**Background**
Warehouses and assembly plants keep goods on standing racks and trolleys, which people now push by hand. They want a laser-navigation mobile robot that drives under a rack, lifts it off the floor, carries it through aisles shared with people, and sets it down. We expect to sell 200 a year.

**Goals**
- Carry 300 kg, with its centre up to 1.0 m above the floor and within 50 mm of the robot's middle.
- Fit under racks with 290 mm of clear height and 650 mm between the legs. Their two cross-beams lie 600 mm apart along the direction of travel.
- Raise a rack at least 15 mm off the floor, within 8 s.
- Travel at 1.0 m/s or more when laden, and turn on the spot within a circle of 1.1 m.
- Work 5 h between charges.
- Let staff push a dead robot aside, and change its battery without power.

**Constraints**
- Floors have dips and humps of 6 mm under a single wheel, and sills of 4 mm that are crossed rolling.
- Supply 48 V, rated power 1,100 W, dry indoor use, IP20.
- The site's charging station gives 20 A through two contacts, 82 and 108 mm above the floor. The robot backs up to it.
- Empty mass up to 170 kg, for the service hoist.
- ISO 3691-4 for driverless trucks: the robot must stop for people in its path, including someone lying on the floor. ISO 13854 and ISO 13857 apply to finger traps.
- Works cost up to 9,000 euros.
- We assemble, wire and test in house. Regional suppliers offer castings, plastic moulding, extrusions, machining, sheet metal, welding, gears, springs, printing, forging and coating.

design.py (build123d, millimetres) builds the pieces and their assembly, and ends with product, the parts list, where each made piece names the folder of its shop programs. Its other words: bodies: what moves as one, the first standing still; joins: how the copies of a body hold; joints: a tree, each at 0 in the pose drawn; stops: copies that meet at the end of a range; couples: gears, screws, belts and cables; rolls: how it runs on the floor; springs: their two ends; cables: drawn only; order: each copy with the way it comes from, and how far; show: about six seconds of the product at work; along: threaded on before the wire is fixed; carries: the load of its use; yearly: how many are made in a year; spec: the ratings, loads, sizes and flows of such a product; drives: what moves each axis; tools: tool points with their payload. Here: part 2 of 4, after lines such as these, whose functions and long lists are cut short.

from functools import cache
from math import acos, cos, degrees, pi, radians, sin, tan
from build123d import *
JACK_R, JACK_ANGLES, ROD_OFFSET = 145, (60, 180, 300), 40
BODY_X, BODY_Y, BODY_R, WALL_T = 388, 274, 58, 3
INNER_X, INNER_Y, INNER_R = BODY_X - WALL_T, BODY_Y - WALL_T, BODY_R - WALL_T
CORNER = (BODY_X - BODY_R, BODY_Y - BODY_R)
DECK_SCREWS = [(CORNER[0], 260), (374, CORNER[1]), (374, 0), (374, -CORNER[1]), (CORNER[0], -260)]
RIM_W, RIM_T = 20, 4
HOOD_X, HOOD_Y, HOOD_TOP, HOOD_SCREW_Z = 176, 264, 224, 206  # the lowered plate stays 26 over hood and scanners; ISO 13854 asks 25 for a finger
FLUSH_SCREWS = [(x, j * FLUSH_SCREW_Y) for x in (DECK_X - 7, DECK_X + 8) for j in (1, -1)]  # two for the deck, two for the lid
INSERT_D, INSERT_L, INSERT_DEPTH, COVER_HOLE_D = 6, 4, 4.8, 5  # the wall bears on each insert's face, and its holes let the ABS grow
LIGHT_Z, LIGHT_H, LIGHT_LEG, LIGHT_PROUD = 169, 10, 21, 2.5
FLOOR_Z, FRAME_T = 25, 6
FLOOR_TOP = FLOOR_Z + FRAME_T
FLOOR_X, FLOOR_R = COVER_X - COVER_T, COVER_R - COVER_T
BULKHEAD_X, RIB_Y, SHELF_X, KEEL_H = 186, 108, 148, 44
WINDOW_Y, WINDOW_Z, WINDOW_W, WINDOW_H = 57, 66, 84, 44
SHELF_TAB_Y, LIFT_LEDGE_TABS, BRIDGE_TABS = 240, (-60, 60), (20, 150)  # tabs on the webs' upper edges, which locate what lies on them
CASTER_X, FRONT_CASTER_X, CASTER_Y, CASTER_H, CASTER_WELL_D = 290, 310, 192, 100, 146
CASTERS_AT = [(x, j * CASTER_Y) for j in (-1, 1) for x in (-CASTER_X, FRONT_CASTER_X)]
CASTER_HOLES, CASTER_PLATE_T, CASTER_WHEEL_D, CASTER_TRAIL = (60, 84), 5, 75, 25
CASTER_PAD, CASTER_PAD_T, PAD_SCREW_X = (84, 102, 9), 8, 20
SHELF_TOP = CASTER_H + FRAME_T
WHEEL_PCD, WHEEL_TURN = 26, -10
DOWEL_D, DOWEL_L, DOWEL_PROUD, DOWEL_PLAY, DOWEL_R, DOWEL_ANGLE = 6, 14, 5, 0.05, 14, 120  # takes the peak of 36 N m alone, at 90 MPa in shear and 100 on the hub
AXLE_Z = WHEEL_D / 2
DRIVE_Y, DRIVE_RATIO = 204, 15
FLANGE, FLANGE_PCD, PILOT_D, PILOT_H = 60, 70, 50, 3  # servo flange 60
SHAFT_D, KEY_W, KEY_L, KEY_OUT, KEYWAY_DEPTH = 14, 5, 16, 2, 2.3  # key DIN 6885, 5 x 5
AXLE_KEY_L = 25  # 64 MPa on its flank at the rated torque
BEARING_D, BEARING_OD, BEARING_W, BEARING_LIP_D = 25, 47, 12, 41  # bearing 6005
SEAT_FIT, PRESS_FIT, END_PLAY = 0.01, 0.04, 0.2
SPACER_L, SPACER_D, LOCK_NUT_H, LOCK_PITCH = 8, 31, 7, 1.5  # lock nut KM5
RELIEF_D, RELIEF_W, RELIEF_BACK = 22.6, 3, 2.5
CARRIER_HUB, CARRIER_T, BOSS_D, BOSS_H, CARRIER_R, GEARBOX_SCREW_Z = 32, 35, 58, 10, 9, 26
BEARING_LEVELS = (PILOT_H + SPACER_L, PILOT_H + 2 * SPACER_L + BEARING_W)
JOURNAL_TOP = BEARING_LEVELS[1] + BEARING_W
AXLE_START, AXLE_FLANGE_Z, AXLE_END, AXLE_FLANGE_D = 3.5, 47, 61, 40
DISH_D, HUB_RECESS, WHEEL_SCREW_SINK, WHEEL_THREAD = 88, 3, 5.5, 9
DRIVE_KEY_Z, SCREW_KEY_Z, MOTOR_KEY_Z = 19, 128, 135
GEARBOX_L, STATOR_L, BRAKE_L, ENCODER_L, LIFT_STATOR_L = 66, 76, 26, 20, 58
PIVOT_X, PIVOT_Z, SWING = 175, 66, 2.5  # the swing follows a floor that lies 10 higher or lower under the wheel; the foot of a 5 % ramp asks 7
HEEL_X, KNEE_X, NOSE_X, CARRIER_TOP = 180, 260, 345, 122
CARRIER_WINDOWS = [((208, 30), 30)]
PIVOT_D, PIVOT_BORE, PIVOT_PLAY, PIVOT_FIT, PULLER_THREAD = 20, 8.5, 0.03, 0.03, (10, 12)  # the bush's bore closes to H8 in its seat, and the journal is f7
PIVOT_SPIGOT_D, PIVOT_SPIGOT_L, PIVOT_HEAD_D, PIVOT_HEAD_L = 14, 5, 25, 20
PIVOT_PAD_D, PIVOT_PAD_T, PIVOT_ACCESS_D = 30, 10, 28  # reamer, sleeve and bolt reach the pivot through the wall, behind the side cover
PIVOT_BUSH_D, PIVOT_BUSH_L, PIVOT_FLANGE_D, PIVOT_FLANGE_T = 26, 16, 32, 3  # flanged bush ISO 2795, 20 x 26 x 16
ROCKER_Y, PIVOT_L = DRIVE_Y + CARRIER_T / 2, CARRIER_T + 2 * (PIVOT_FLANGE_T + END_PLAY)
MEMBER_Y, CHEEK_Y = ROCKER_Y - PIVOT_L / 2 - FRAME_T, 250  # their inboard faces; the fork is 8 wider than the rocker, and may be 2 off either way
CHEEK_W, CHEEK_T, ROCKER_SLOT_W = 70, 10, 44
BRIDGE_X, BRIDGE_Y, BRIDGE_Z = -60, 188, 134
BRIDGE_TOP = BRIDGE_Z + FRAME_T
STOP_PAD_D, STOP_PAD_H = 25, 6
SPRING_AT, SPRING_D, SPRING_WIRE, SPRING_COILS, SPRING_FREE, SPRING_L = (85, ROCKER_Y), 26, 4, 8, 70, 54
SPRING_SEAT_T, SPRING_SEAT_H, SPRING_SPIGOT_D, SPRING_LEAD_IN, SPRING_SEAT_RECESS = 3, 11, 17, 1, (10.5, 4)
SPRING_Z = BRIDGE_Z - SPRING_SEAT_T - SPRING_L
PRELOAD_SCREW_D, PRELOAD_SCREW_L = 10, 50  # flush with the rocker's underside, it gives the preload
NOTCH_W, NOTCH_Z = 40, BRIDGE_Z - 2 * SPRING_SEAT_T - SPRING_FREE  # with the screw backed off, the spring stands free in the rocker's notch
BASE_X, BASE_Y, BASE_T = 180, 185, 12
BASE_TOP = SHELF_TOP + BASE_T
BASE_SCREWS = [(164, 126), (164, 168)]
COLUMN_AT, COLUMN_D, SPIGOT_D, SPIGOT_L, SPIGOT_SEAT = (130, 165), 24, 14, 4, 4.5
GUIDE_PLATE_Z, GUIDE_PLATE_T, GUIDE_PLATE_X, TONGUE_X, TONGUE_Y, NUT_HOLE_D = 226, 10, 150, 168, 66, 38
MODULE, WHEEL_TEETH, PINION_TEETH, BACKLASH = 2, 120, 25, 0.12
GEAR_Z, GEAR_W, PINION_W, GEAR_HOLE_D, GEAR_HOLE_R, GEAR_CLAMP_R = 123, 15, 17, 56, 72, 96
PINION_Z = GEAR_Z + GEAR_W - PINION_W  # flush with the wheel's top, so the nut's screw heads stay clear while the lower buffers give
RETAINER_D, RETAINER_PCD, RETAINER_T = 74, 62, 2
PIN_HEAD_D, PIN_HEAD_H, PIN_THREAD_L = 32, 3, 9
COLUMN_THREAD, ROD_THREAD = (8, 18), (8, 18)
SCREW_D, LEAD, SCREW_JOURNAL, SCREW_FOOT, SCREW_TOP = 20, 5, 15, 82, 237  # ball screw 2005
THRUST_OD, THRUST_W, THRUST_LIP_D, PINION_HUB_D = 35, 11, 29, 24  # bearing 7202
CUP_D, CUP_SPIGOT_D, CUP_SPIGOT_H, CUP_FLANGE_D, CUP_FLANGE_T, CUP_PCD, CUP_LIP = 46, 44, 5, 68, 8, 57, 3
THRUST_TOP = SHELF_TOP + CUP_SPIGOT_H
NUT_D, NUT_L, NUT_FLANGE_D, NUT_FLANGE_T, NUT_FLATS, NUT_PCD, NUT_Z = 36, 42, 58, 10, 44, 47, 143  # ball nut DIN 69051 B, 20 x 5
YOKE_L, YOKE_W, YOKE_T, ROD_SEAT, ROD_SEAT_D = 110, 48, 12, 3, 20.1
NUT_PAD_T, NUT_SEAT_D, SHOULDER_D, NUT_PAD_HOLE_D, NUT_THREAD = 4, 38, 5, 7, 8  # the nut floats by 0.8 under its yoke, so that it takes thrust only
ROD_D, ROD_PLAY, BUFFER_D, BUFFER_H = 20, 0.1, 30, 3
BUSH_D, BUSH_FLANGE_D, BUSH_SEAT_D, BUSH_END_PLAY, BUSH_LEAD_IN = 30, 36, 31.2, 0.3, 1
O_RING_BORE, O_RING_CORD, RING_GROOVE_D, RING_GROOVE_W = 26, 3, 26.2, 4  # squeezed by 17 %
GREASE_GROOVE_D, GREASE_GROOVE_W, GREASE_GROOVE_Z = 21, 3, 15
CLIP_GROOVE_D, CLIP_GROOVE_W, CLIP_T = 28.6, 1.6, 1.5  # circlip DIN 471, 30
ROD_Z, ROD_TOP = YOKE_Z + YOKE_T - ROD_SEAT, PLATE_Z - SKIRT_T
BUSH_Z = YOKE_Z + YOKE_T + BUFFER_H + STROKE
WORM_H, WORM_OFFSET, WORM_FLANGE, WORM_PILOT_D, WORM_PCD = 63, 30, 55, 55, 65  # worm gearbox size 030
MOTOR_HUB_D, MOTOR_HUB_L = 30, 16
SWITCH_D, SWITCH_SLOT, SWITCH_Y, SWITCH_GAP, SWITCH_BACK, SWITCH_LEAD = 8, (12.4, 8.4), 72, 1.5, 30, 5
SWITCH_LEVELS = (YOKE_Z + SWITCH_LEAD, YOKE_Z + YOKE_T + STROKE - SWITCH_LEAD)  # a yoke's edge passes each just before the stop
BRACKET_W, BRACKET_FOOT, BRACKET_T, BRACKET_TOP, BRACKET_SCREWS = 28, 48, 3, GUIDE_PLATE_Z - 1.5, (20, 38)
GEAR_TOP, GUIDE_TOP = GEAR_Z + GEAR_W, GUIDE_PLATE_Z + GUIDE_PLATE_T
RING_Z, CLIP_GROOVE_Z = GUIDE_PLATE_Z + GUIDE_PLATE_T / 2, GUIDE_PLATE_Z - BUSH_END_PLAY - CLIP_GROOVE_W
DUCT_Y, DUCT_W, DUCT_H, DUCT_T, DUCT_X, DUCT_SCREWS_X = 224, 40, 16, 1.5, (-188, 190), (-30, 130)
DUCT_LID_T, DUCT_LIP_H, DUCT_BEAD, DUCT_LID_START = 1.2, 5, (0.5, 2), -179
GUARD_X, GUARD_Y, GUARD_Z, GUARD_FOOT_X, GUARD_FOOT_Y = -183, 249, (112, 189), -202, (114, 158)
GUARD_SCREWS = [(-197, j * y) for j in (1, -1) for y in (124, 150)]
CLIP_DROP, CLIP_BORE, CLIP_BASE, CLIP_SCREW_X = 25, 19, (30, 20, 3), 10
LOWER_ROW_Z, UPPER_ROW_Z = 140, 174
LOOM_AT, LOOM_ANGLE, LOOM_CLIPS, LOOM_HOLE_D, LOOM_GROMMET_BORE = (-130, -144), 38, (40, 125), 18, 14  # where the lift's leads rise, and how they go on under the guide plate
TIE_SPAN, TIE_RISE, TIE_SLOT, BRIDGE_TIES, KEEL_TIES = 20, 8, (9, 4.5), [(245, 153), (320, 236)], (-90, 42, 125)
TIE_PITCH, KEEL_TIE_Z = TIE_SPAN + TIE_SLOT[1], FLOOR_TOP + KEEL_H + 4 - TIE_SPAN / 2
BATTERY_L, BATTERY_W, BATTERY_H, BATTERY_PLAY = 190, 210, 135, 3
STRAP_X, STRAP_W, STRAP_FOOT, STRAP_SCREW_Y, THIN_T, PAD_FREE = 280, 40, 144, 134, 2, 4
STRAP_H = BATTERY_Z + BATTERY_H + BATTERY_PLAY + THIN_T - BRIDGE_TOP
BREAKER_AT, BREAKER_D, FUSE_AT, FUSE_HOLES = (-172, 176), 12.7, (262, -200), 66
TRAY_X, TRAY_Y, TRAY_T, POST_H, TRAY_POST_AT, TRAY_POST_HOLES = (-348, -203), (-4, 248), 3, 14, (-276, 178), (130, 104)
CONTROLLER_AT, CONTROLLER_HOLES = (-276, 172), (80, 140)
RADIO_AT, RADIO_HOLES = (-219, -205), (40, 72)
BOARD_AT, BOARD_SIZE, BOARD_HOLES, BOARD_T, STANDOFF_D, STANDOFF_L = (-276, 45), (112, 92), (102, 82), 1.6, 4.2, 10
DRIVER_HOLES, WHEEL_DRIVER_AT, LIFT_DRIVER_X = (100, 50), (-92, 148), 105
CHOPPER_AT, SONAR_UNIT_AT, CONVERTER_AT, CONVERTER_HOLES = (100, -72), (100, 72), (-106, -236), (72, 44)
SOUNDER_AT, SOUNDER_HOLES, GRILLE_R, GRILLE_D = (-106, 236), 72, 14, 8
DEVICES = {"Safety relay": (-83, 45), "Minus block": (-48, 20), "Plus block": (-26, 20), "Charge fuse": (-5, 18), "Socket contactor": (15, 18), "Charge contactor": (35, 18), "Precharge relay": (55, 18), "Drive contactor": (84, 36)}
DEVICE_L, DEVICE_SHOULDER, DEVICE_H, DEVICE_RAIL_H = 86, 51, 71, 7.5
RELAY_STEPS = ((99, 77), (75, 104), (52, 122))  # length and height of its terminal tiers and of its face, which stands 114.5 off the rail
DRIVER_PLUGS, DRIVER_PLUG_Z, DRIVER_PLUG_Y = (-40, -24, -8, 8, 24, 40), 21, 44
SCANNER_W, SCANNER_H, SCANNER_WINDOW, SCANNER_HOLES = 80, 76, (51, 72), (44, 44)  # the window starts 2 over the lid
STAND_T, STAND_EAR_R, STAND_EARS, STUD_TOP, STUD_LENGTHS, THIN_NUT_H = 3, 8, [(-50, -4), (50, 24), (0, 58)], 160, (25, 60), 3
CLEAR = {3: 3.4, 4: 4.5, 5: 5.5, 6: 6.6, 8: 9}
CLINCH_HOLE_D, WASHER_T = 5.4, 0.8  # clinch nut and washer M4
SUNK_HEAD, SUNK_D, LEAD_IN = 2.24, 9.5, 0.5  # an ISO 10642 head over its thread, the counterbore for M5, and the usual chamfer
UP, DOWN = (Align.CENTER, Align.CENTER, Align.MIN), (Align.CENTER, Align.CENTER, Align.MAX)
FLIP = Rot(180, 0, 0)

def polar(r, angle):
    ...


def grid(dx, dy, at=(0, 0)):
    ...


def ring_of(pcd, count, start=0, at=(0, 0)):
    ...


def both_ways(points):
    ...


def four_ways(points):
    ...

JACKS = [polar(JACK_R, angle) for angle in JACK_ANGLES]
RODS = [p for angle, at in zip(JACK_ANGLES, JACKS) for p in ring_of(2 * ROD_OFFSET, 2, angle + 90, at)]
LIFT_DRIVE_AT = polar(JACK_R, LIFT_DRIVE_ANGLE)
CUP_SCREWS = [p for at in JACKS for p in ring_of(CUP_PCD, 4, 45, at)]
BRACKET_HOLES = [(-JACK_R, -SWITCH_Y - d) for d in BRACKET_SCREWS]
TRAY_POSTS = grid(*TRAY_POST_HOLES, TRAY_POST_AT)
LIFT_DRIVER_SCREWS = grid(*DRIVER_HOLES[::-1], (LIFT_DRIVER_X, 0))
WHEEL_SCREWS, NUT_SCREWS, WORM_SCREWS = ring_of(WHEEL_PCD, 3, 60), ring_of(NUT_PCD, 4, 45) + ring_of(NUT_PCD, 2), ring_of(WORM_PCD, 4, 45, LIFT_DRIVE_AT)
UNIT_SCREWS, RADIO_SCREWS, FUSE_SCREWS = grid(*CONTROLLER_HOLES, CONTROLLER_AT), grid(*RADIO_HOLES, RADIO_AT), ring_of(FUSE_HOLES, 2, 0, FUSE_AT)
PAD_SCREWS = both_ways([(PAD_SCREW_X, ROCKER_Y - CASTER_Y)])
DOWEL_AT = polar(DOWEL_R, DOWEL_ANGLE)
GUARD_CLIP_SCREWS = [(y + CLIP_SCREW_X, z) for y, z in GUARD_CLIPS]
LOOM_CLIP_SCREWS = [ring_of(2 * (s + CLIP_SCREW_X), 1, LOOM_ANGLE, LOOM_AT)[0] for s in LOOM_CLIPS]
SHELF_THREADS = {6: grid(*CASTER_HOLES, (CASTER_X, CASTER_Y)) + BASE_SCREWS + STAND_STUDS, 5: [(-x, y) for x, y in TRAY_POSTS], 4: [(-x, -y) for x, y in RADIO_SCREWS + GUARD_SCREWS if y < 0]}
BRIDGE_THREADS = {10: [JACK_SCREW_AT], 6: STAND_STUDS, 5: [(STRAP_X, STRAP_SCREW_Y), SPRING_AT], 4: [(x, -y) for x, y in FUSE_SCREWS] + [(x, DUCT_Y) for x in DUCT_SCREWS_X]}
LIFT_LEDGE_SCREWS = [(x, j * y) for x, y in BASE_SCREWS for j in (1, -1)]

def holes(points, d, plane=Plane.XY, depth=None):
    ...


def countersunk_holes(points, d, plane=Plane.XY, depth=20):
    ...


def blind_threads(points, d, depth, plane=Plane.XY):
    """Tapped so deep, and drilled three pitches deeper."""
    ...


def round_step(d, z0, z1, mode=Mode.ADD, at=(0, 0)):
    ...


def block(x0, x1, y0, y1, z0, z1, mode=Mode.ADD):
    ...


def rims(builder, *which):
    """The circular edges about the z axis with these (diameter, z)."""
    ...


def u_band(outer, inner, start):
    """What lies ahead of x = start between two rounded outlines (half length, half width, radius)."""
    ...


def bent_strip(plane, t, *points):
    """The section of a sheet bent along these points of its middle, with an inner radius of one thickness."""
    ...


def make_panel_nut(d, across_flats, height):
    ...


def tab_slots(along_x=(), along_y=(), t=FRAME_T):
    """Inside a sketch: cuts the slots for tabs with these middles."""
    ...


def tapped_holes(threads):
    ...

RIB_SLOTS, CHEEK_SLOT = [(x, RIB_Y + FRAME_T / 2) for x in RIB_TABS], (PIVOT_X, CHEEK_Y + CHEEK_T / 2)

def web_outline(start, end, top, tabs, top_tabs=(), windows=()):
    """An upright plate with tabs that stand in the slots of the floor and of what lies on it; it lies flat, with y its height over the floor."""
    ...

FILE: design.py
def make_pivot_cheek():
    with BuildPart() as cheek:
        extrude(web_outline(-CHEEK_W / 2, CHEEK_W / 2, BRIDGE_Z, [0], [0]), CHEEK_T / 2, both=True)
        holes([(0, PIVOT_Z - FLOOR_TOP)], PIVOT_HEAD_D)
    return cheek.part


def make_pivot_pad():
    """Welded behind a side member, where it takes the pivot's bolt; its flat lies against the front bulkhead."""
    with BuildPart() as pad:
        with BuildSketch():
            Circle(PIVOT_PAD_D / 2)
            with Locations((BULKHEAD_X - PIVOT_X, 0)):
                Rectangle(PIVOT_PAD_D, PIVOT_PAD_D, align=(Align.MIN, Align.CENTER), mode=Mode.SUBTRACT)
        extrude(amount=PIVOT_PAD_T)
        holes([(0, 0)], 8)
    return pad.part


def make_caster_shelf():
    """One piece serves both rear corners, turned over for one of them."""
    with BuildPart() as shelf:
        with BuildSketch() as outline:
            with Locations((SHELF_X, RIB_Y)):
                Rectangle(INNER_X - SHELF_X, INNER_Y - RIB_Y, align=Align.MIN)
            fillet(outline.vertices().sort_by(Axis((0, 0, 0), (1, 1, 0)))[-1], INNER_R)
            tab_slots(RIB_SLOTS, [(BULKHEAD_X + FRAME_T / 2, SHELF_TAB_Y)])
        extrude(amount=FRAME_T / 2, both=True)
        tapped_holes(SHELF_THREADS)
    return shelf.part


def make_lift_ledge():
    """Lies on the front bulkhead between the side members, and carries the lift's front edge."""
    with BuildPart() as ledge:
        with BuildSketch():
            with Locations((SHELF_X, 0)):
                Rectangle(BULKHEAD_X + FRAME_T - SHELF_X, 2 * MEMBER_Y, align=(Align.MIN, Align.CENTER))
            tab_slots(along_y=[(BULKHEAD_X + FRAME_T / 2, y) for y in LIFT_LEDGE_TABS])
        extrude(amount=FRAME_T)
        holes(LIFT_LEDGE_SCREWS, 6)
    return ledge.part


def make_rocker_bridge():
    """Closes the frame over a rocker, and carries its buffers, its spring's upper seat, its jack screw and the harness. One piece serves both sides, turned over for one."""
    with BuildPart() as bridge:
        with BuildSketch() as outline:
            Polygon((BRIDGE_X, BRIDGE_Y), (BULKHEAD_X, BRIDGE_Y), (BULKHEAD_X, RIB_Y), (INNER_X, RIB_Y), (INNER_X, INNER_Y), (BRIDGE_X, INNER_Y), align=None)
            fillet(outline.vertices().sort_by(Axis((0, 0, 0), (1, 1, 0)))[-1], INNER_R)
            fillet([v for v in outline.vertices() if (v.X, v.Y) == (BULKHEAD_X, BRIDGE_Y)], FRAME_T)
            tab_slots(RIB_SLOTS + [(x, MEMBER_Y + FRAME_T / 2) for x in BRIDGE_TABS])
            tab_slots([CHEEK_SLOT], t=CHEEK_T)
            with Locations(*[p for at in BRIDGE_TIES for p in ring_of(TIE_PITCH, 2, 90, at)]):
                SlotOverall(*TIE_SLOT, mode=Mode.SUBTRACT)
        extrude(amount=FRAME_T / 2, both=True)
        tapped_holes(BRIDGE_THREADS)
    return bridge.part


def make_rim():
    with BuildPart() as rim:
        extrude(u_band((INNER_X, INNER_Y, INNER_R), (INNER_X - RIM_W, INNER_Y - RIM_W, INNER_R - RIM_W), HOOD_X), RIM_T)
        holes(DECK_SCREWS, 4)
        holes(FLUSH_SCREWS, 3)
    return rim.part


def make_round_grommet(hole_d, bore, t):
    with BuildPart() as grommet:
        round_step(hole_d, -t, 0)
        for z in (0, -t - 1.5):
            round_step(hole_d + 3, z, z + 1.5)
        Hole(bore / 2)
    return grommet.part


def make_grommet():
    with BuildPart() as grommet:
        for grow, half in ((3, FRAME_T / 2 + 1.5), (0, FRAME_T / 2)):
            with BuildSketch():
                RectangleRounded(WINDOW_W + 3, WINDOW_H + 3, 11.5)
                RectangleRounded(WINDOW_W - grow, WINDOW_H - grow, 10 - grow / 2, mode=Mode.SUBTRACT)
            extrude(amount=half, both=True, mode=Mode.ADD if grow else Mode.SUBTRACT)
    return grommet.part


# Twin-wheel swivel caster, bought: z = 0 is its mounting face

CASTER_AXLE = (-CASTER_TRAIL, 0, CASTER_WHEEL_D / 2 - CASTER_H)


def make_caster_plate():
    with BuildPart() as plate:
        with BuildSketch():
            RectangleRounded(CASTER_HOLES[0] + 18, CASTER_HOLES[1] + 18, 9)
        extrude(amount=-CASTER_PLATE_T)
        round_step(66, -13, -CASTER_PLATE_T)
        round_step(20, -21.1, -13)
        round_step(30, -23, -21.1)
        holes(grid(*CASTER_HOLES), CLEAR[6])
    return plate.part


def make_caster_fork():
    x, _, z = CASTER_AXLE
    with BuildPart() as fork:
        round_step(70, -21, -13.05)
        round_step(20.1, -21, -13, Mode.SUBTRACT)
        with BuildSketch(Plane.XZ.offset(26), Plane.XZ.offset(-30)):
            Polygon((-26, -16), (x - 13, z), (x + 11, z - 7), (26, -16), align=None)
            with Locations((x, z)):
                Circle(13.1)
        extrude(amount=4)
        with Locations(Location(CASTER_AXLE, (90, 0, 0))):
            Cylinder(6, 60)
            with Locations((0, 0, -32), (0, 0, 32)):
                Cylinder(9, 4)
    return fork.part


def make_caster_wheels():
    with BuildPart() as wheels:
        Cylinder(CASTER_WHEEL_D / 2, 50)
        Cylinder(CASTER_WHEEL_D / 2, 4, mode=Mode.SUBTRACT)
        fillet(wheels.edges().filter_by(GeomType.CIRCLE), 3)
        for j in (-1, 1):
            with Locations((0, 0, 25 * j)):
                Cylinder(26, 6, mode=Mode.SUBTRACT)
        Cylinder(14, 51.8)
        Hole(6.03)
    return wheels.part


# Drive carrier and suspension: z = 0 is the gearbox's face, x is forward and y is up

FLANGE_SCREWS = ring_of(FLANGE_PCD, 4, 45)
NOSE_LOW, NOSE_HIGH, UNDER_NOTCH = CASTER_H + CASTER_PAD_T - AXLE_Z, CARRIER_TOP - AXLE_Z, NOTCH_Z - AXLE_Z + CARRIER_HUB
NOSE_SCREWS, CARRIER_PIVOT = [FRONT_CASTER_X + x for x, _ in PAD_SCREWS], (PIVOT_X, PIVOT_Z - AXLE_Z)


def carrier_outline():
    with BuildSketch() as outline:
        Polygon((-CARRIER_HUB, -CARRIER_HUB), (HEEL_X, -CARRIER_HUB), (KNEE_X, NOSE_LOW), (NOSE_X, NOSE_LOW), (NOSE_X, NOSE_HIGH), (-CARRIER_HUB, NOSE_HIGH), align=None)
        fillet([v for v in outline.vertices() if 0 < v.X < NOSE_X], 2 * CARRIER_R)
        fillet([v for v in outline.vertices() if v.X < 0], CARRIER_R)
        with Locations((SPRING_AT[0], NOSE_HIGH)):
            RectangleRounded(NOTCH_W, 2 * (CARRIER_TOP - NOTCH_Z), CARRIER_R, mode=Mode.SUBTRACT)
    return outline.sketch


def make_carrier():
    """The right rocker: it holds the axle's bearings, the gearmotor and the spring, swings on its pivot, and ends in a nose over the front caster."""
    with BuildPart() as carrier:
        extrude(carrier_outline(), CARRIER_T)
        round_step(BOSS_D, CARRIER_T, CARRIER_T + BOSS_H)
        round_step(PILOT_D, 0, PILOT_H, Mode.SUBTRACT)
        round_step(BEARING_OD, 0, JOURNAL_TOP, Mode.SUBTRACT)
        Hole(BEARING_LIP_D / 2)
        holes([CARRIER_PIVOT], PIVOT_BUSH_D)
        pivot_rims = [e for e in carrier.edges().filter_by(GeomType.CIRCLE) if abs(2 * e.radius - PIVOT_BUSH_D) < 0.01]
        chamfer(rims(carrier, (PILOT_D, 0), (BEARING_OD, PILOT_H)) + pivot_rims, LEAD_IN)
        for at, d in CARRIER_WINDOWS:
            holes([at], d)
        holes(FLANGE_SCREWS, CLEAR[5])
        for at in FLANGE_SCREWS:
            round_step(SUNK_D, GEARBOX_SCREW_Z, CARRIER_T, Mode.SUBTRACT, at)
        holes([(x, CARRIER_T / 2) for x in NOSE_SCREWS], 8, Plane.XZ.offset(-NOSE_LOW), NOSE_HIGH - NOSE_LOW)
        holes([(SPRING_AT[0], CARRIER_T / 2)], PRELOAD_SCREW_D, Plane.XZ.offset(CARRIER_HUB), UNDER_NOTCH)
    return carrier.part


def make_mirrored_carrier():
    with BuildPart() as carrier:
        add(make_carrier())
        mirror(about=Plane.YZ, mode=Mode.REPLACE)
    return carrier.part


def make_caster_pad():
    """Screwed under a rocker's nose; z = 0 is the caster's face."""
    with BuildPart() as pad:
        with BuildSketch():
            RectangleRounded(*CASTER_PAD)
        extrude(amount=CASTER_PAD_T)
        holes(grid(*CASTER_HOLES), 6)
        countersunk_holes([(x, -y) for x, y in PAD_SCREWS], 8, Plane(FLIP))
    return pad.part


def make_pivot_bush():
    """Its flange bears on z = 0."""
    with BuildPart() as bush:
        round_step(PIVOT_FLANGE_D, 0, PIVOT_FLANGE_T)
        round_step(PIVOT_BUSH_D + PRESS_FIT, PIVOT_FLANGE_T - PIVOT_BUSH_L, 0)
        Hole((PIVOT_D + PIVOT_PLAY) / 2)
        chamfer(rims(bush, (PIVOT_BUSH_D + PRESS_FIT, PIVOT_FLANGE_T - PIVOT_BUSH_L), (PIVOT_D + PIVOT_PLAY, PIVOT_FLANGE_T)), LEAD_IN)
    return bush.part


def make_pivot_sleeve():
    """The bolt draws its shoulder, z = 0, against the side member. Its head slides in the cheek, so the fork is not squeezed, and the journal's length alone sets the rocker's end play."""
    spigot, journal, head, top = PIVOT_SPIGOT_D - PIVOT_FIT, PIVOT_D - PIVOT_FIT, PIVOT_HEAD_D - PIVOT_FIT, PIVOT_L + PIVOT_HEAD_L
    with BuildPart() as sleeve:
        round_step(spigot, -PIVOT_SPIGOT_L, 0)
        round_step(journal, 0, PIVOT_L)
        round_step(head, PIVOT_L, top)
        chamfer(rims(sleeve, (spigot, -PIVOT_SPIGOT_L), (journal, 0), (head, PIVOT_L), (head, top)), LEAD_IN)
        Hole(PIVOT_BORE / 2)
        round_step(PULLER_THREAD[0], top - PULLER_THREAD[1], top, Mode.SUBTRACT)  # for a puller
    return sleeve.part


def make_rocker_buffer():
    with BuildPart() as buffer:
        round_step(STOP_PAD_D, -STOP_PAD_H, 0)
    return buffer.part


def make_rocker_spring():
    """A compression spring with closed and ground ends, at its fitted length."""
    with BuildPart() as spring:
        round_step(SPRING_D, 0, SPRING_L)
        Hole(SPRING_D / 2 - SPRING_WIRE)
    return spring.part


def make_spring_seat():
    """Its spigot centres an end of the spring. One is screwed under the bridge; the other rides on the preload screw, whose tip stands in its recess."""
    recess_d, recess_depth = SPRING_SEAT_RECESS
    with BuildPart() as seat:
        round_step(SPRING_D, 0, SPRING_SEAT_T)
        round_step(SPRING_SPIGOT_D, SPRING_SEAT_T, SPRING_SEAT_H)
        Hole(CLEAR[5] / 2)
        round_step(recess_d, 0, recess_depth, Mode.SUBTRACT)
        chamfer(rims(seat, (SPRING_SPIGOT_D, SPRING_SEAT_H)), SPRING_LEAD_IN)
        chamfer(rims(seat, (recess_d, 0)), LEAD_IN)
    return seat.part


def keyway(bore, z0, z1):
    block(0, bore / 2 + KEYWAY_DEPTH, -KEY_W / 2, KEY_W / 2, z0, z1, Mode.SUBTRACT)


def keyseat(d, z, length=KEY_L):
    with Locations((d / 2 + KEY_OUT - KEY_W, 0, z)):
        add(make_key_bar(length), mode=Mode.SUBTRACT)


def make_axle():
    journal = BEARING_LEVELS[0] + RELIEF_BACK
    with BuildPart() as axle:
        round_step(BEARING_D, AXLE_START, journal - RELIEF_W)  # M25 x 1.5
        round_step(RELIEF_D, journal - RELIEF_W, journal)
        round_step(BEARING_D + SEAT_FIT, journal, JOURNAL_TOP)
        round_step(SPACER_D, JOURNAL_TOP, AXLE_FLANGE_Z)
        round_step(AXLE_FLANGE_D - 0.04, AXLE_FLANGE_Z, AXLE_END)
        Hole(SHAFT_D / 2)
        chamfer(rims(axle, (BEARING_D, AXLE_START)), 1)
        chamfer(rims(axle, (AXLE_FLANGE_D - 0.04, AXLE_END), (SHAFT_D, AXLE_START), (BEARING_D + SEAT_FIT, journal)), LEAD_IN)
        keyway(SHAFT_D, AXLE_START, AXLE_END)
        blind_threads(WHEEL_SCREWS, 5, WHEEL_THREAD, Plane.XY.offset(AXLE_END))
        holes([DOWEL_AT], DOWEL_D, Plane.XY.offset(AXLE_END), DOWEL_L - DOWEL_PROUD + 1)
    return axle.part


def make_ring(outside, bore, length):
    with BuildPart() as ring:
        round_step(outside, 0, length)
        Hole(bore / 2)
        chamfer(ring.edges().filter_by(GeomType.CIRCLE), 0.3)
    return ring.part


def make_inner_spacer():
    return make_ring(SPACER_D, BEARING_D + 0.1, SPACER_L)


def make_outer_spacer():
    return make_ring(BEARING_OD - 0.1, BEARING_LIP_D, SPACER_L - END_PLAY)


def make_rod(d, length, thread, depth):
    with BuildPart() as rod:
        round_step(d, 0, length)
        chamfer(rod.edges().filter_by(GeomType.CIRCLE), 0.8)
        for end in (Plane(FLIP), Plane.XY.offset(length)):
            blind_threads([(0, 0)], thread, depth, end)
    return rod.part


def make_cable_tie():
    """Round a strip of 6 mm plate and the leads on it; z = 0 is the plate's far face."""
    height = TIE_RISE + FRAME_T
    with BuildPart() as tie:
        with BuildSketch(Plane.YZ):
            with Locations((0, height / 2)):
                RectangleRounded(TIE_SPAN + 2, height + 2, 1)
                Rectangle(TIE_SPAN, height, mode=Mode.SUBTRACT)
        extrude(amount=1.8, both=True)
        block(-3, 3, -9, -3, height, height + 4)
    return tie.part


# Servo gearmotors, bought: the shaft points to +z, the leads leave toward +x


def motor_section():
    with BuildSketch() as section:
        RectangleRounded(FLANGE, FLANGE, 4)
        with Locations(*grid(FLANGE, FLANGE)):
            Circle(12, mode=Mode.SUBTRACT)
    return section.sketch


def lead_gland(z):
    with Locations(Location((FLANGE / 2 - 1, 0, z), (0, 90, 0))):
        Cylinder(6, 5, align=UP)


def make_stator(length):
    with BuildPart() as stator:
        with BuildSketch():
            RectangleRounded(FLANGE, FLANGE, 4)
        extrude(amount=-7)
        extrude(motor_section(), -length)
        for at in FLANGE_SCREWS:
            round_step(8.5, -12, -7, at=at)
        round_step(33, 10 - length, -12, Mode.SUBTRACT)
        Hole(6.03)
        lead_gland(12 - length)
    return stator.part


def make_motor_end(length):
    """The housing of the brake or of the encoder."""
    with BuildPart() as housing:
        extrude(motor_section(), -length)
        chamfer(housing.edges().group_by(Axis.Z)[0], 1)
        round_step(44, -10, -4, Mode.SUBTRACT)
        round_step(12.2, -length if length == BRAKE_L else -10, 0, Mode.SUBTRACT)
        lead_gland(-length / 2)
    return housing.part


def make_rotor(length, nose, pinion_d):
    """Shaft, magnets, brake disc and code disc, with the gearbox's sun or worm on its nose."""
    with BuildPart() as rotor:
        round_step(12, -length - BRAKE_L - 8, nose)
        round_step(pinion_d, nose - 20, nose)
        round_step(32, 10.1 - length, -12.1)
        round_step(42, -length - 9, -length - 5)
        round_step(36, -length - BRAKE_L - 8, -length - BRAKE_L - 7)
    return rotor.part


def make_gear_case():
    with BuildPart() as case:
        for z, length in ((0, 10), (18 - GEARBOX_L, 18)):
            with BuildSketch(Plane.XY.offset(z)):
                RectangleRounded(FLANGE, FLANGE, 4)
            extrude(amount=-length)
        round_step(FLANGE - 1, -GEARBOX_L, 0)
        round_step(PILOT_D - 0.02, 0, PILOT_H)
        chamfer(rims(case, (PILOT_D - 0.02, PILOT_H)), LEAD_IN)
        round_step(48, 4 - GEARBOX_L, -14, Mode.SUBTRACT)
        Hole(SHAFT_D / 2 + 0.02)
        holes(FLANGE_SCREWS, 5, depth=10)
    return case.part

def make_gear_output():
    """The planet carrier with its keyed shaft."""
    with BuildPart() as output:
        round_step(SHAFT_D - 0.02, -15, 33)
        round_step(46, -40, -14.1)
        round_step(15, -40, -22, Mode.SUBTRACT)
        chamfer(rims(output, (SHAFT_D - 0.02, 33)), 0.8)
        keyseat(SHAFT_D, DRIVE_KEY_Z, AXLE_KEY_L)
    return output.part


def make_worm_case():
    """Hangs under z = 0; the worm lies along y."""
    middle = -WORM_H / 2
    with BuildPart() as case:
        with BuildSketch():
            RectangleRounded(80, 80, 14)
        extrude(amount=-WORM_H)
        for z in (-20, -30, -40):  # cooling grooves
            block(-40, -36, -40, 40, z - 4, z, Mode.SUBTRACT)
        round_step(WORM_PILOT_D - 0.03, 0, 2.5)
        with Locations(Location((WORM_OFFSET, -WORM_FLANGE, middle), (-90, 0, 0))):
            Cylinder(23, WORM_FLANGE + 42, align=UP)
            Box(FLANGE, FLANGE, 9, align=UP)
            Cylinder(8.5, WORM_FLANGE + 14, align=UP, mode=Mode.SUBTRACT)
        round_step(46, middle - 7.1, middle + 7.1, Mode.SUBTRACT)
        round_step(18.06, -WORM_H, -6, Mode.SUBTRACT)
        holes(ring_of(WORM_PCD, 4, 45), 6, depth=12)
    return case.part


def make_worm_output():
    """The worm wheel with its keyed shaft."""
    shoulder = PINION_Z + PINION_W + MOTOR_HUB_L - GUIDE_PLATE_Z
    with BuildPart() as output:
        round_step(18, shoulder, -7)
        round_step(42, -WORM_H / 2 - 7, -WORM_H / 2 + 7)
        round_step(SHAFT_D - 0.02, PINION_Z + 1 - GUIDE_PLATE_Z, shoulder)
        chamfer(rims(output, (SHAFT_D - 0.02, PINION_Z + 1 - GUIDE_PLATE_Z)), 0.8)
        keyseat(SHAFT_D, MOTOR_KEY_Z - GUIDE_PLATE_Z)
    return output.part


# Lift


def gear_outline(teeth):
    """Involute teeth of 20 degrees, one of them on +x."""
    pitch = MODULE * teeth / 2
    base, tip, root = pitch * cos(radians(20)), pitch + MODULE, pitch - 1.25 * MODULE

    def half_angle(r):
        involute = lambda a: tan(a) - a
        return degrees((pi * MODULE / 2 - BACKLASH) / (2 * pitch) + involute(radians(20)) - involute(acos(min(base / r, 1))))

    low = max(base, root)
    with BuildLine() as tooth:
        for j in (-1, 1):
            ThreePointArc(*[polar(r, j * half_angle(r)) for r in (low, (3 * low + 2 * tip) / 5, tip)])
            if low > root:
                Line(*[polar(r, j * half_angle(r)) for r in (root, low)])
        ThreePointArc(*[polar(tip, j * half_angle(tip)) for j in (-1, 0, 1)])
        ThreePointArc(polar(root, half_angle(root)), polar(root, 180 / teeth), polar(root, 360 / teeth - half_angle(root)))
    return Face(Wire([Rot(0, 0, k * 360 / teeth) * edge for k in range(teeth) for edge in tooth.edges()]))


def make_gear_wheel():
    with BuildPart() as wheel:
        extrude(gear_outline(WHEEL_TEETH), GEAR_W, (0, 0, 1))
        holes(ring_of(2 * GEAR_HOLE_R, 6, 30), GEAR_HOLE_D)
        holes(ring_of(2 * GEAR_CLAMP_R, 6), CLEAR[6])
        Hole(BEARING_LIP_D / 2)
        round_step(BEARING_OD, GEAR_W - BEARING_W, GEAR_W, Mode.SUBTRACT)
        chamfer(rims(wheel, (BEARING_OD, GEAR_W)), LEAD_IN)
        holes(ring_of(RETAINER_PCD, 3), 4)
    return wheel.part


def make_retainer():
    with BuildPart() as retainer:
        round_step(RETAINER_D, 0, RETAINER_T)
        Hole(BEARING_LIP_D / 2)
        holes(ring_of(RETAINER_PCD, 3), CLEAR[4])
    return retainer.part


def make_wheel_pin():
    journal = GEAR_Z + GEAR_W - SHELF_TOP - RELIEF_BACK
    end = journal + RELIEF_BACK + PIN_THREAD_L
    with BuildPart() as pin:
        round_step(PIN_HEAD_D, 0, PIN_HEAD_H)
        round_step(BEARING_D + PRESS_FIT, PIN_HEAD_H, BASE_T)
        round_step(BEARING_D + SEAT_FIT, BASE_T, journal)
        round_step(RELIEF_D, journal, journal + RELIEF_W)
        round_step(BEARING_D, journal + RELIEF_W, end)  # M25 x 1.5
        chamfer(rims(pin, (BEARING_D, end)), 1)
        chamfer(rims(pin, (BEARING_D + SEAT_FIT, journal), (PIN_HEAD_D, PIN_HEAD_H)), LEAD_IN)
    return pin.part


def make_screw_pinion():
    foot = THRUST_TOP - PINION_Z
    with BuildPart() as pinion:
        extrude(gear_outline(PINION_TEETH), PINION_W, (0, 0, 1))
        round_step(PINION_HUB_D, foot, 0)
        Hole(SCREW_JOURNAL / 2)
        chamfer(rims(pinion, (SCREW_JOURNAL, foot), (SCREW_JOURNAL, PINION_W), (PINION_HUB_D, foot)), 0.3)
        keyway(SCREW_JOURNAL, foot, PINION_W)
    return pinion.part


def make_motor_pinion():
    top = PINION_W + MOTOR_HUB_L
    with BuildPart() as pinion:
        extrude(gear_outline(PINION_TEETH), PINION_W, (0, 0, 1))
        round_step(MOTOR_HUB_D, PINION_W, top)
        Hole(SHAFT_D / 2)
        chamfer(rims(pinion, (SHAFT_D, 0), (SHAFT_D, top), (MOTOR_HUB_D, top)), LEAD_IN)
        keyway(SHAFT_D, 0, top)
        holes([(0, PINION_W + MOTOR_HUB_L / 2)], 5, Plane.YZ.offset(-MOTOR_HUB_D / 2), 10)
    return pinion.part


def make_bearing_cup():
    """Holds a screw's two thrust bearings; z = 0 bears on the base."""
    floor = CUP_SPIGOT_H - 2 * THRUST_W
    with BuildPart() as cup:
        round_step(CUP_D, floor - CUP_LIP, 0)
        round_step(CUP_FLANGE_D, -CUP_FLANGE_T, 0)
        round_step(CUP_SPIGOT_D - 0.03, 0, CUP_SPIGOT_H - 0.2)
        Hole(THRUST_LIP_D / 2)
        round_step(THRUST_OD, floor, CUP_SPIGOT_H, Mode.SUBTRACT)
        chamfer(rims(cup, (THRUST_OD, CUP_SPIGOT_H - 0.2), (CUP_SPIGOT_D - 0.03, CUP_SPIGOT_H - 0.2), (CUP_D, floor - CUP_LIP)), LEAD_IN)
        holes(ring_of(CUP_PCD, 4, 45), CLEAR[5])
    return cup.part


def column_seats(plane):
    with Locations(*[plane.location * Pos(*p) for p in four_ways([COLUMN_AT])]):
        CounterBoreHole(CLEAR[8] / 2, SPIGOT_D / 2, SPIGOT_SEAT)


def make_lift_base():
    with BuildPart() as base:
        with BuildSketch():
            RectangleRounded(2 * BASE_X, 2 * BASE_Y, 12)
        extrude(amount=BASE_T)
        holes(ring_of(170, 3), 90)
        holes(JACKS, THRUST_LIP_D)
        for at in JACKS:
            round_step(CUP_SPIGOT_D, 0, CUP_SPIGOT_H, Mode.SUBTRACT, at)
        Hole(BEARING_D / 2)
        round_step(PIN_HEAD_D + 1, 0, PIN_HEAD_H, Mode.SUBTRACT)
        chamfer([e for e in base.edges().filter_by(GeomType.CIRCLE) if abs(2 * e.radius - CUP_SPIGOT_D) < 0.01 and e.arc_center.Z < 0.01] + rims(base, (BEARING_D, PIN_HEAD_H)), LEAD_IN)
        column_seats(Plane.XY.offset(BASE_T))
        holes(four_ways(BASE_SCREWS), CLEAR[6])
        holes(CUP_SCREWS + BRACKET_HOLES, 5)
    return base.part


def make_guide_plate():
    with BuildPart() as plate:
        with BuildSketch() as outline:
            Rectangle(2 * GUIDE_PLATE_X, 2 * BASE_Y)
            Rectangle(TONGUE_X, 2 * TONGUE_Y, align=(Align.MAX, Align.CENTER))
            fillet(outline.vertices(), 9)
            with Locations((-JACK_R, 0)):  # the rear nut's way is open to the edge
                Rectangle(NUT_HOLE_D, NUT_HOLE_D, align=(Align.MAX, Align.CENTER), mode=Mode.SUBTRACT)
        extrude(amount=GUIDE_PLATE_T)
        holes([(0, 0)], 100)
        holes(JACKS, NUT_HOLE_D)
        holes(RODS, BUSH_SEAT_D)
        holes([LIFT_DRIVE_AT], WORM_PILOT_D)
        holes(WORM_SCREWS, CLEAR[6])
        column_seats(Plane(FLIP))
        holes(LIFT_DRIVER_SCREWS, 4)
        holes(LOOM_CLIP_SCREWS, 3)
        chamfer([e for e in plate.edges().filter_by(GeomType.CIRCLE) if abs(2 * e.radius - BUSH_SEAT_D) < 0.01 and e.arc_center.Z > 1], BUSH_LEAD_IN)
    return plate.part


def make_column():
    length, spigot = GUIDE_PLATE_Z - BASE_TOP, SPIGOT_D - 0.03
    with BuildPart() as column:
        round_step(COLUMN_D, 0, length)
        round_step(spigot, -SPIGOT_L, length + SPIGOT_L)
        chamfer(rims(column, (spigot, -SPIGOT_L), (spigot, length + SPIGOT_L), (COLUMN_D, 0), (COLUMN_D, length)), LEAD_IN)
        for end in (Plane(Pos(0, 0, -SPIGOT_L) * FLIP), Plane.XY.offset(length + SPIGOT_L)):
            blind_threads([(0, 0)], *COLUMN_THREAD, end)
    return column.part


def make_yoke():
    """Lies on a ball nut's pad in the middle, clear of its body, and carries a rod on each side."""
    seats = both_ways([(ROD_OFFSET, 0)])
    with BuildPart() as yoke:
        with BuildSketch():
            RectangleRounded(YOKE_L, YOKE_W, 14)
        extrude(amount=YOKE_T)
        Hole(NUT_SEAT_D / 2)
        chamfer(rims(yoke, (NUT_SEAT_D, YOKE_T)), LEAD_IN)
        holes(seats, CLEAR[8])
        for at in seats:
            round_step(ROD_SEAT_D, YOKE_T - ROD_SEAT, YOKE_T, Mode.SUBTRACT, at)
        holes(NUT_SCREWS, 4)
    return yoke.part


def make_nut_pad():
    """Rubber of 70 Shore A between nut and yoke. Under the payload it gives 0.5, and passes about 4 N m to the nut when the plate bends by a quarter degree."""
    with BuildPart() as pad:
        with BuildSketch():
            RectangleRounded(NUT_FLANGE_D + 2, YOKE_W, 8)
        extrude(amount=NUT_PAD_T)
        Hole(NUT_D / 2)
        holes(NUT_SCREWS, NUT_PAD_HOLE_D)
    return pad.part


def make_shoulder_screw(shoulder, thread_l):
    """M4, with a low head. Its shoulder seats, so that it holds without clamping."""
    with BuildPart() as screw:
        round_step(9, 0, 2.5)
        round_step(SHOULDER_D, -shoulder, 0)
        round_step(4, -shoulder - thread_l, -shoulder)
        with BuildSketch(Plane.XY.offset(2.5)):
            RegularPolygon(1.25, 6, major_radius=False)
        extrude(amount=-2, mode=Mode.SUBTRACT)
    return screw.part


def make_lift_rod():
    return make_rod(ROD_D, ROD_TOP - ROD_Z, *ROD_THREAD)


def make_guide_bush():
    top, bore = ROD_TOP - BUFFER_H - BUSH_Z, ROD_D + ROD_PLAY
    clip, ring = CLIP_GROOVE_Z - BUSH_Z, RING_Z - RING_GROOVE_W / 2 - BUSH_Z
    with BuildPart() as bush:
        round_step(BUSH_D, 0, top)
        round_step(BUSH_FLANGE_D, GUIDE_TOP - BUSH_Z, top)
        for d, z, width in ((CLIP_GROOVE_D, clip, CLIP_GROOVE_W), (RING_GROOVE_D, ring, RING_GROOVE_W)):
            with BuildSketch(Plane.XY.offset(z)):
                Circle(BUSH_D / 2)
                Circle(d / 2, mode=Mode.SUBTRACT)
            extrude(amount=width, mode=Mode.SUBTRACT)
        Hole(bore / 2)
        round_step(GREASE_GROOVE_D, GREASE_GROOVE_Z, GREASE_GROOVE_Z + GREASE_GROOVE_W, Mode.SUBTRACT)
        chamfer(rims(bush, (BUSH_D, 0), (bore, 0), (bore, top)), LEAD_IN)
    return bush.part


def make_o_ring():
    with BuildPart() as ring:
        Torus((O_RING_BORE + O_RING_CORD) / 2, O_RING_CORD / 2)
    return ring.part


def make_circlip():
    with BuildPart() as clip:
        round_step(BUSH_FLANGE_D, 0, CLIP_T)
        block(14, 19.5, -5, 5, 0, CLIP_T)
        block(0, 19.5, -1, 1, 0, CLIP_T, Mode.SUBTRACT)
        Hole(CLIP_GROOVE_D / 2)
        holes([(17, 3), (17, -3)], 2)
    return clip.part


def make_switch_bracket():
    """Holds both limit switches in slots, where they are set; its upright stands at y = 0."""
    t, top = BRACKET_T, BRACKET_TOP - BASE_TOP
    with BuildPart() as bracket:
        extrude(bent_strip(Plane.YZ, t, (-BRACKET_FOOT, t / 2), (-t / 2, t / 2), (-t / 2, top)), BRACKET_W / 2, both=True)
        holes([(0, -d) for d in BRACKET_SCREWS], CLEAR[5])
        with BuildSketch(Plane.XZ):
            with Locations(*[(0, z - BASE_TOP) for z in SWITCH_LEVELS]):
                SlotOverall(*SWITCH_SLOT, rotation=90)
        extrude(amount=t, mode=Mode.SUBTRACT)
    return bracket.part


def make_ball_screw():
    """Bought with its end machined; z is the robot's."""
    # Its ball track is drawn plain
    shoulder, journal = PINION_Z + PINION_W, THRUST_TOP - 2 * THRUST_W
    with BuildPart() as screw:
        round_step(SCREW_D, shoulder, SCREW_TOP)
        round_step(SCREW_JOURNAL - 0.01, journal, shoulder)
        round_step(SCREW_JOURNAL, SCREW_FOOT, journal)  # M15 x 1
        chamfer(rims(screw, (SCREW_D, SCREW_TOP), (SCREW_JOURNAL, SCREW_FOOT)), 0.8)
        keyseat(SCREW_JOURNAL, SCREW_KEY_Z)
    return screw.part


def make_ball_nut():
    with BuildPart() as nut:
        with BuildSketch():
            Circle(NUT_FLANGE_D / 2)
            Rectangle(NUT_FLANGE_D, NUT_FLATS, mode=Mode.INTERSECT)
        extrude(amount=NUT_FLANGE_T)
        round_step(NUT_D - 0.02, 0, NUT_L)
        chamfer(rims(nut, (NUT_D - 0.02, NUT_L)), 0.8)
        Hole(SCREW_D / 2 + 0.03)
        holes(NUT_SCREWS, CLEAR[6])
    return nut.part


def make_limit_switch():
    with BuildPart() as switch:
        round_step(SWITCH_D, -SWITCH_BACK, SWITCH_Y - YOKE_L / 2 - SWITCH_GAP)
        add(make_panel_nut(SWITCH_D - 1, 13, 4))  # its front nut, drawn in one with it
    return switch.part


# Harness


def guard_outline():
    """The guard's upright: x is the robot's y, and y the height."""
    with BuildSketch() as outline:
        with Locations((0, GUARD_Z[0])):
            Rectangle(2 * GUARD_Y, GUARD_Z[1] - GUARD_Z[0], align=(Align.CENTER, Align.MIN))
        with Locations(*both_ways([(DUCT_Y, BRIDGE_TOP + DUCT_H / 2)])):
            Rectangle(DUCT_W + 1, DUCT_H + 1, mode=Mode.SUBTRACT)
        with Locations((LOOM_AT[1], LOWER_ROW_Z)):
            Circle(LOOM_HOLE_D / 2, mode=Mode.SUBTRACT)
    return outline.sketch


def make_lift_guard():
    """Stands on the caster shelves, between the rear bay's leads and the lift, and carries the ducts' ends and the clips."""
    t, upright = THIN_T, Plane.YZ.offset(GUARD_X)
    with BuildPart() as guard:
        extrude(upright * guard_outline(), t)
        for j in (1, -1):
            middle = Plane.XZ.offset(j * sum(GUARD_FOOT_Y) / 2)
            foot = bent_strip(middle, t, (GUARD_FOOT_X, SHELF_TOP + t / 2), (GUARD_X + t / 2, SHELF_TOP + t / 2), (GUARD_X + t / 2, GUARD_Z[0] + t))
            extrude(foot, (GUARD_FOOT_Y[1] - GUARD_FOOT_Y[0]) / 2, both=True)
        holes(GUARD_SCREWS, CLEAR[4])
        holes(GUARD_CLIP_SCREWS, 3, upright)
    return guard.part


def duct_section():
    """A channel with a bead along each upper edge."""
    width, height, (bead, bead_h) = DUCT_W - 2 * DUCT_LID_T, DUCT_H - DUCT_LID_T, DUCT_BEAD
    with BuildSketch() as section:
        Rectangle(width - 2 * bead, height, align=(Align.CENTER, Align.MIN))
        with Locations((0, height)):
            Rectangle(width, bead_h, align=(Align.CENTER, Align.MAX))
        with Locations((0, DUCT_T)):
            Rectangle(width - 2 * bead - 2 * DUCT_LID_T, height, align=(Align.CENTER, Align.MIN), mode=Mode.SUBTRACT)
    return section.sketch


def make_cable_duct():
    with BuildPart() as duct:
        extrude(Plane.YZ.offset(DUCT_X[0]) * duct_section(), DUCT_X[1] - DUCT_X[0])
        holes([(x, 0) for x in DUCT_SCREWS_X], CLEAR[4])
    return duct.part


def make_duct_lid():
    """Its lips catch under the duct's beads."""
    outer, inner, under = DUCT_W / 2, DUCT_W / 2 - DUCT_LID_T, DUCT_H - DUCT_LID_T
    catch, edge = under - DUCT_BEAD[1], DUCT_H - DUCT_LIP_H
    with BuildPart() as lid:
        with BuildSketch(Plane.YZ.offset(DUCT_LID_START)):
            with BuildLine():
                Polyline((0, under), (inner, under), (inner, catch), (inner - DUCT_BEAD[0], catch), (inner, edge), (outer, edge), (outer, DUCT_H), (0, DUCT_H))
                mirror(about=Plane.YZ)
            make_face()
        extrude(amount=DUCT_X[1] - DUCT_LID_START)
    return lid.part


def make_cable_clip():
    """Hangs under z = 0; the leads run along x, and go in through its slit."""
    with BuildPart() as clip:
        Box(*CLIP_BASE, align=DOWN)
        Box(6, 4, CLIP_DROP, align=DOWN)
        with Locations(Location((0, 0, -CLIP_DROP), (0, 90, 0))):
            Cylinder(CLIP_BORE / 2 + 1.5, 6)
            Cylinder(CLIP_BORE / 2, 6, mode=Mode.SUBTRACT)
        with Locations((0, 0, -CLIP_DROP)):
            Box(6, 1, CLIP_BORE, align=DOWN, mode=Mode.SUBTRACT)
        holes([(CLIP_SCREW_X, 0)], CLEAR[3])
    return clip.part


# Electrics


def make_battery():
    """Its grip and both plugs lie in its front face, where a hand reaches them through the hatch."""
    front, side = BATTERY_L / 2, BATTERY_W / 2
    with BuildPart() as battery:
        with BuildSketch():
            RectangleRounded(BATTERY_L, BATTERY_W, 6)
        extrude(amount=BATTERY_H)
        fillet(battery.edges().filter_by(Axis.Z, reverse=True), 3)
        block(front - 38, front, -55, 55, 50, 110, Mode.SUBTRACT)
        with Locations(Location((front - 7, 0, 80), (90, 0, 0))):
            Cylinder(6, 110)
        for j, width in ((-1, 30), (1, 16)):  # power plug, data plug
            block(front - 42, front, *sorted((j * (side - 26), j * side)), 88, BATTERY_H, Mode.SUBTRACT)
            block(front - 20 - width / 2, front - 20 + width / 2, *sorted((j * (side - 26), j * (side - 12))), 92, 108)
    return battery.part


def make_battery_strap():
    t, y, top = THIN_T, RIB_Y + THIN_T / 2, STRAP_H - THIN_T / 2
    with BuildPart() as strap:
        extrude(bent_strip(Plane.YZ, t, (-STRAP_FOOT, t / 2), (-y, t / 2), (-y, top), (y, top), (y, t / 2), (STRAP_FOOT, t / 2)), STRAP_W / 2, both=True)
        holes([(0, j * STRAP_SCREW_Y) for j in (-1, 1)], CLEAR[5])
    return strap.part


def make_pad(length, width, free):
    """Drawn at its free thickness; it is stuck on at z = 0."""
    with BuildPart() as pad:
        Box(length, width, free, align=UP)
    return pad.part


def make_tray():
    with BuildPart() as tray:
        with BuildSketch():
            with Locations((TRAY_X[0], TRAY_Y[0])):
                RectangleRounded(TRAY_X[1] - TRAY_X[0], TRAY_Y[1] - TRAY_Y[0], 12, align=Align.MIN)
        extrude(amount=TRAY_T)
        holes(TRAY_POSTS, CLEAR[5])
        holes(UNIT_SCREWS, CLINCH_HOLE_D)
        holes(grid(*BOARD_HOLES, BOARD_AT), STANDOFF_D)
    return tray.part


def make_scanner_stand():
    """Stands between nuts on three studs, by which the beam is levelled."""
    x, y = SCANNER_HOLES[0] / 2, SCANNER_HOLES[1] / 2
    with BuildPart() as stand:
        with BuildSketch():
            Polygon((-x, -y), (x, -y), *STAND_EARS[1:], STAND_EARS[0], align=None)
            offset(amount=STAND_EAR_R)
        extrude(amount=STAND_T)
        holes(STAND_EARS, CLEAR[6])
        holes(grid(*SCANNER_HOLES), CLEAR[3])
    return stand.part


def make_io_board():
    with BuildPart() as board:
        Box(*BOARD_SIZE, BOARD_T, align=UP)
        holes(grid(*BOARD_HOLES), 3.2)
    return board.part


def make_cased_unit(fixing, size, plugs=()):
    """An electronic unit on a flange 3 thick, with its plugs at (x, y, z)."""
    with BuildPart() as unit:
        with BuildSketch():
            RectangleRounded(max(fixing[0] + 10, size[0]), max(fixing[1] + 10, size[1]), 3)
        extrude(amount=3)
        with BuildSketch():
            RectangleRounded(*size[:2], 3)
        extrude(amount=size[2])
        for k in range(-3, 4):  # cooling ribs
            block(k * size[0] / 9 - 2, k * size[0] / 9 + 2, 8 - size[1] / 2, size[1] / 2 - 8, size[2] - 2, size[2], Mode.SUBTRACT)
        with Locations(*plugs):
            Box(10, 10, 10)
        holes(grid(*fixing), CLEAR[4])
    return unit.part


def make_driver():
    return make_cased_unit(DRIVER_HOLES, (91, 79, 33), [(x, 5 - DRIVER_PLUG_Y, DRIVER_PLUG_Z) for x in DRIVER_PLUGS])


def make_controller():
    front = [(53, y, 19) for y in (-57, -38, -19, 0, 19, 38, 57)]
    return make_cased_unit(CONTROLLER_HOLES, (104, 130, 34), front + [(-53, 25, 19), (-53, -20, 19), (0, -55, 33)])


def make_radio():
    return make_cased_unit(RADIO_HOLES, (70, 62, 25), [(x, 0, 23) for x in (-26, -13, 0)])


def make_converter():
    return make_cased_unit(CONVERTER_HOLES, (62, 58, 38), [(x, y, 36) for x in (-20, 0, 20) for y in (-14, 14)])


def make_chopper():
    return make_cased_unit(DRIVER_HOLES[::-1], (66, 91, 40), [(33, 26, 21)])


def make_sonar_unit():
    return make_cased_unit(DRIVER_HOLES[::-1], (66, 91, 32), [(33, y, 21) for y in (-36, -20, -4)])


def make_fuse():
    with BuildPart() as fuse:
        with BuildSketch():
            SlotOverall(FUSE_HOLES + 12, 16)
        extrude(amount=3)
        with BuildSketch():
            RectangleRounded(52, 24, 4)
        extrude(amount=30)
        holes(ring_of(FUSE_HOLES, 2), CLEAR[4])
    return fuse.part


def make_sounder():
    with BuildPart() as sounder:
        with BuildSketch():
            SlotOverall(SOUNDER_HOLES + 10, 16)
        extrude(amount=3)
        round_step(58, 0, 30)
        fillet(rims(sounder, (58, 30)), 6)
        round_step(44, 0, 4, Mode.SUBTRACT)
        holes(ring_of(SOUNDER_HOLES, 2), CLEAR[4])
    return sounder.part


def make_device_rail(length, fixing):
    with BuildPart() as rail:
        with BuildSketch(Plane.XZ):
            with BuildLine():
                Polyline((0, 0), (13.5, 0), (13.5, 6.5), (17.5, 6.5), (17.5, DEVICE_RAIL_H), (12.5, DEVICE_RAIL_H), (12.5, 1), (0, 1))
                mirror(about=Plane.YZ)
            make_face()
        extrude(amount=length / 2, both=True)
        holes(ring_of(fixing, 2, 90), CLEAR[4])
    return rail.part


def make_device(name):
    """A device that clips on the top-hat rail."""
    half = DEVICES[name][1] / 2 - 0.1
    steps = RELAY_STEPS if name == "Safety relay" else ((DEVICE_L, DEVICE_SHOULDER), (45, DEVICE_SHOULDER + 6 if "block" in name else DEVICE_H))
    with BuildPart() as device:
        for length, height in steps:
            block(-length / 2, length / 2, -half, half, 3, height)
        block(-17, 17, -half, half, 3, DEVICE_RAIL_H, Mode.SUBTRACT)
        block(-17.5, 17.5, -half, half, 6.5, DEVICE_RAIL_H, Mode.SUBTRACT)
    return device.part


def make_post(d, across_flats, length, male, female):
    """A hexagon spacer with a male thread under z = 0, and a female one at its top."""
    with BuildPart() as post:
        add(make_panel_nut(d, across_flats, length))
        round_step(d, -male, length - female)
    return post.part


# Standard parts


@cache
def make_screw(standard, d, length):
    head_d, head_h = {"ISO4762": ({3: 5.5, 4: 7, 5: 8.5, 6: 10, 8: 13, 10: 16}[d], d), "ISO7380": ({3: 5.7, 4: 7.6, 5: 9.5, 6: 10.5, 8: 14, 10: 17.5}[d], 0.55 * d), "ISO10642": (2.24 * d, 0), "ISO4026": (d, 0)}[standard]
    head = {
        "ISO4762": [(d / 2, 0), (head_d / 2, 0), (head_d / 2, 0.9 * d), (0.45 * head_d, d)],
        "ISO7380": [(d / 2, 0), (head_d / 2, 0), (head_d / 2, 0.15 * head_h), (0.42 * head_d, 0.55 * head_h), (0.22 * head_d, head_h)],
        "ISO10642": [(d / 2, -0.62 * d), (head_d / 2, 0)],
        "ISO4026": [(d / 2, 0)],
    }[standard]
    with BuildPart() as screw:
        with BuildSketch(Plane.XZ):
            Polygon((0, -length), (0.4 * d, -length), (d / 2, 0.1 * d - length), *head, (0, head_h), align=None)
        revolve(axis=Axis.Z)
        with BuildSketch(Plane.XY.offset(head_h)):
            RegularPolygon(0.33 * d, 6)
        extrude(amount=-0.4 * d, mode=Mode.SUBTRACT)
    return screw.part


@cache
def make_plain_ring(outside, bore, length):
    with BuildPart() as ring:
        round_step(outside, 0, length)
        Hole(bore / 2)
    return ring.part


def make_stud(length):
    with BuildPart() as stud:
        round_step(6, -length, 0)
        chamfer(stud.edges().filter_by(GeomType.CIRCLE), LEAD_IN)
    return stud.part


def make_dowel():
    with BuildPart() as dowel:
        round_step(DOWEL_D, 0, DOWEL_L)
        chamfer(dowel.edges().filter_by(GeomType.CIRCLE), 0.1 * DOWEL_D)
    return dowel.part


def make_clinch_nut():
    with BuildPart() as nut:
        round_step(7.9, 0, 2)
        round_step(CLINCH_HOLE_D, -0.9, 0)
        Hole(2)
    return nut.part


def make_rubber_foot():
    with BuildPart() as foot:
        Cone(8.4, 10, FLOOR_X - BODY_X, align=DOWN)
    return foot.part


def make_insert():
    # Its knurl, which melts into the hole's wall, is left out
    with BuildPart() as insert:
        round_step(INSERT_D, -INSERT_L, 0)
        Hole(2)
    return insert.part


def make_lock_nut(d, outside, height):
    with BuildPart() as nut:
        add(make_plain_ring(outside, d, height))
        chamfer(rims(nut, (outside, height)), 1.5)
        with PolarLocations(outside / 2, 4):
            Box(4, 4, height, align=UP, mode=Mode.SUBTRACT)
    return nut.part


def make_key_bar(length):
    """A parallel key that lies along z and stands up along x."""
    with BuildPart() as key:
        with BuildSketch(Plane.YZ):
            SlotOverall(length, KEY_W, rotation=90)
        extrude(amount=KEY_W)
    return key.part


# Places

ENDS = [Location(), Rot(0, 0, 180)]  # front and rear, or left and right
FLOOR, SHELF = Pos(0, 0, FLOOR_TOP), Pos(0, 0, SHELF_TOP)
ON_EDGE = Rot(90, 0, 0)
REAR_CORNERS, BOTH_SIDES = [Rot(0, 0, 180), Rot(0, 180, 0)], [Location(), FLIP]
CASTERS = [Pos(*at, CASTER_H) for at in CASTERS_AT]
LIGHTS = [Pos(i * CORNER[0], j * CORNER[1], LIGHT_Z - LIGHT_H / 2) * Rot(0, 0, 90 * k) for k, (i, j) in enumerate([(1, 1), (-1, 1), (-1, -1), (1, -1)])]
SIDES = [end * Plane((0, 0, 0), (-1, 0, 0), (0, 1, 0)).location for end in ENDS]  # z outward, y up
FACES = [end * Plane.YZ.location for end in ENDS]
DRIVES = [side * Pos(0, AXLE_Z, DRIVE_Y) for side in SIDES]
AXLES = [drive * Rot(0, 0, WHEEL_TURN) for drive in DRIVES]
MOTORS = [drive * Pos(0, 0, -GEARBOX_L) * turn for drive, turn in zip(DRIVES, ENDS)]
PIVOTS = [Pos(PIVOT_X, j * ROCKER_Y, PIVOT_Z) * Rot(-90 * j, 0, 0) for j in (1, -1)]  # z outward
CASTER_PADS = [Pos(FRONT_CASTER_X, j * CASTER_Y, CASTER_H) * turn for j, turn in zip((1, -1), ENDS)]
SPRING_PLACES = [Pos(SPRING_AT[0], j * SPRING_AT[1], SPRING_Z) for j in (1, -1)]

LOWER_SEATS, UPPER_SEATS = [place * Pos(0, 0, -SPRING_SEAT_T) for place in SPRING_PLACES], [place * Pos(0, 0, SPRING_L + SPRING_SEAT_T) * FLIP for place in SPRING_PLACES]
JACK_PLACES = [Pos(*at) * Rot(0, 0, angle) for at, angle in zip(JACKS, JACK_ANGLES)]
YOKES = [jack * Rot(0, 0, 90) for jack in JACK_PLACES]
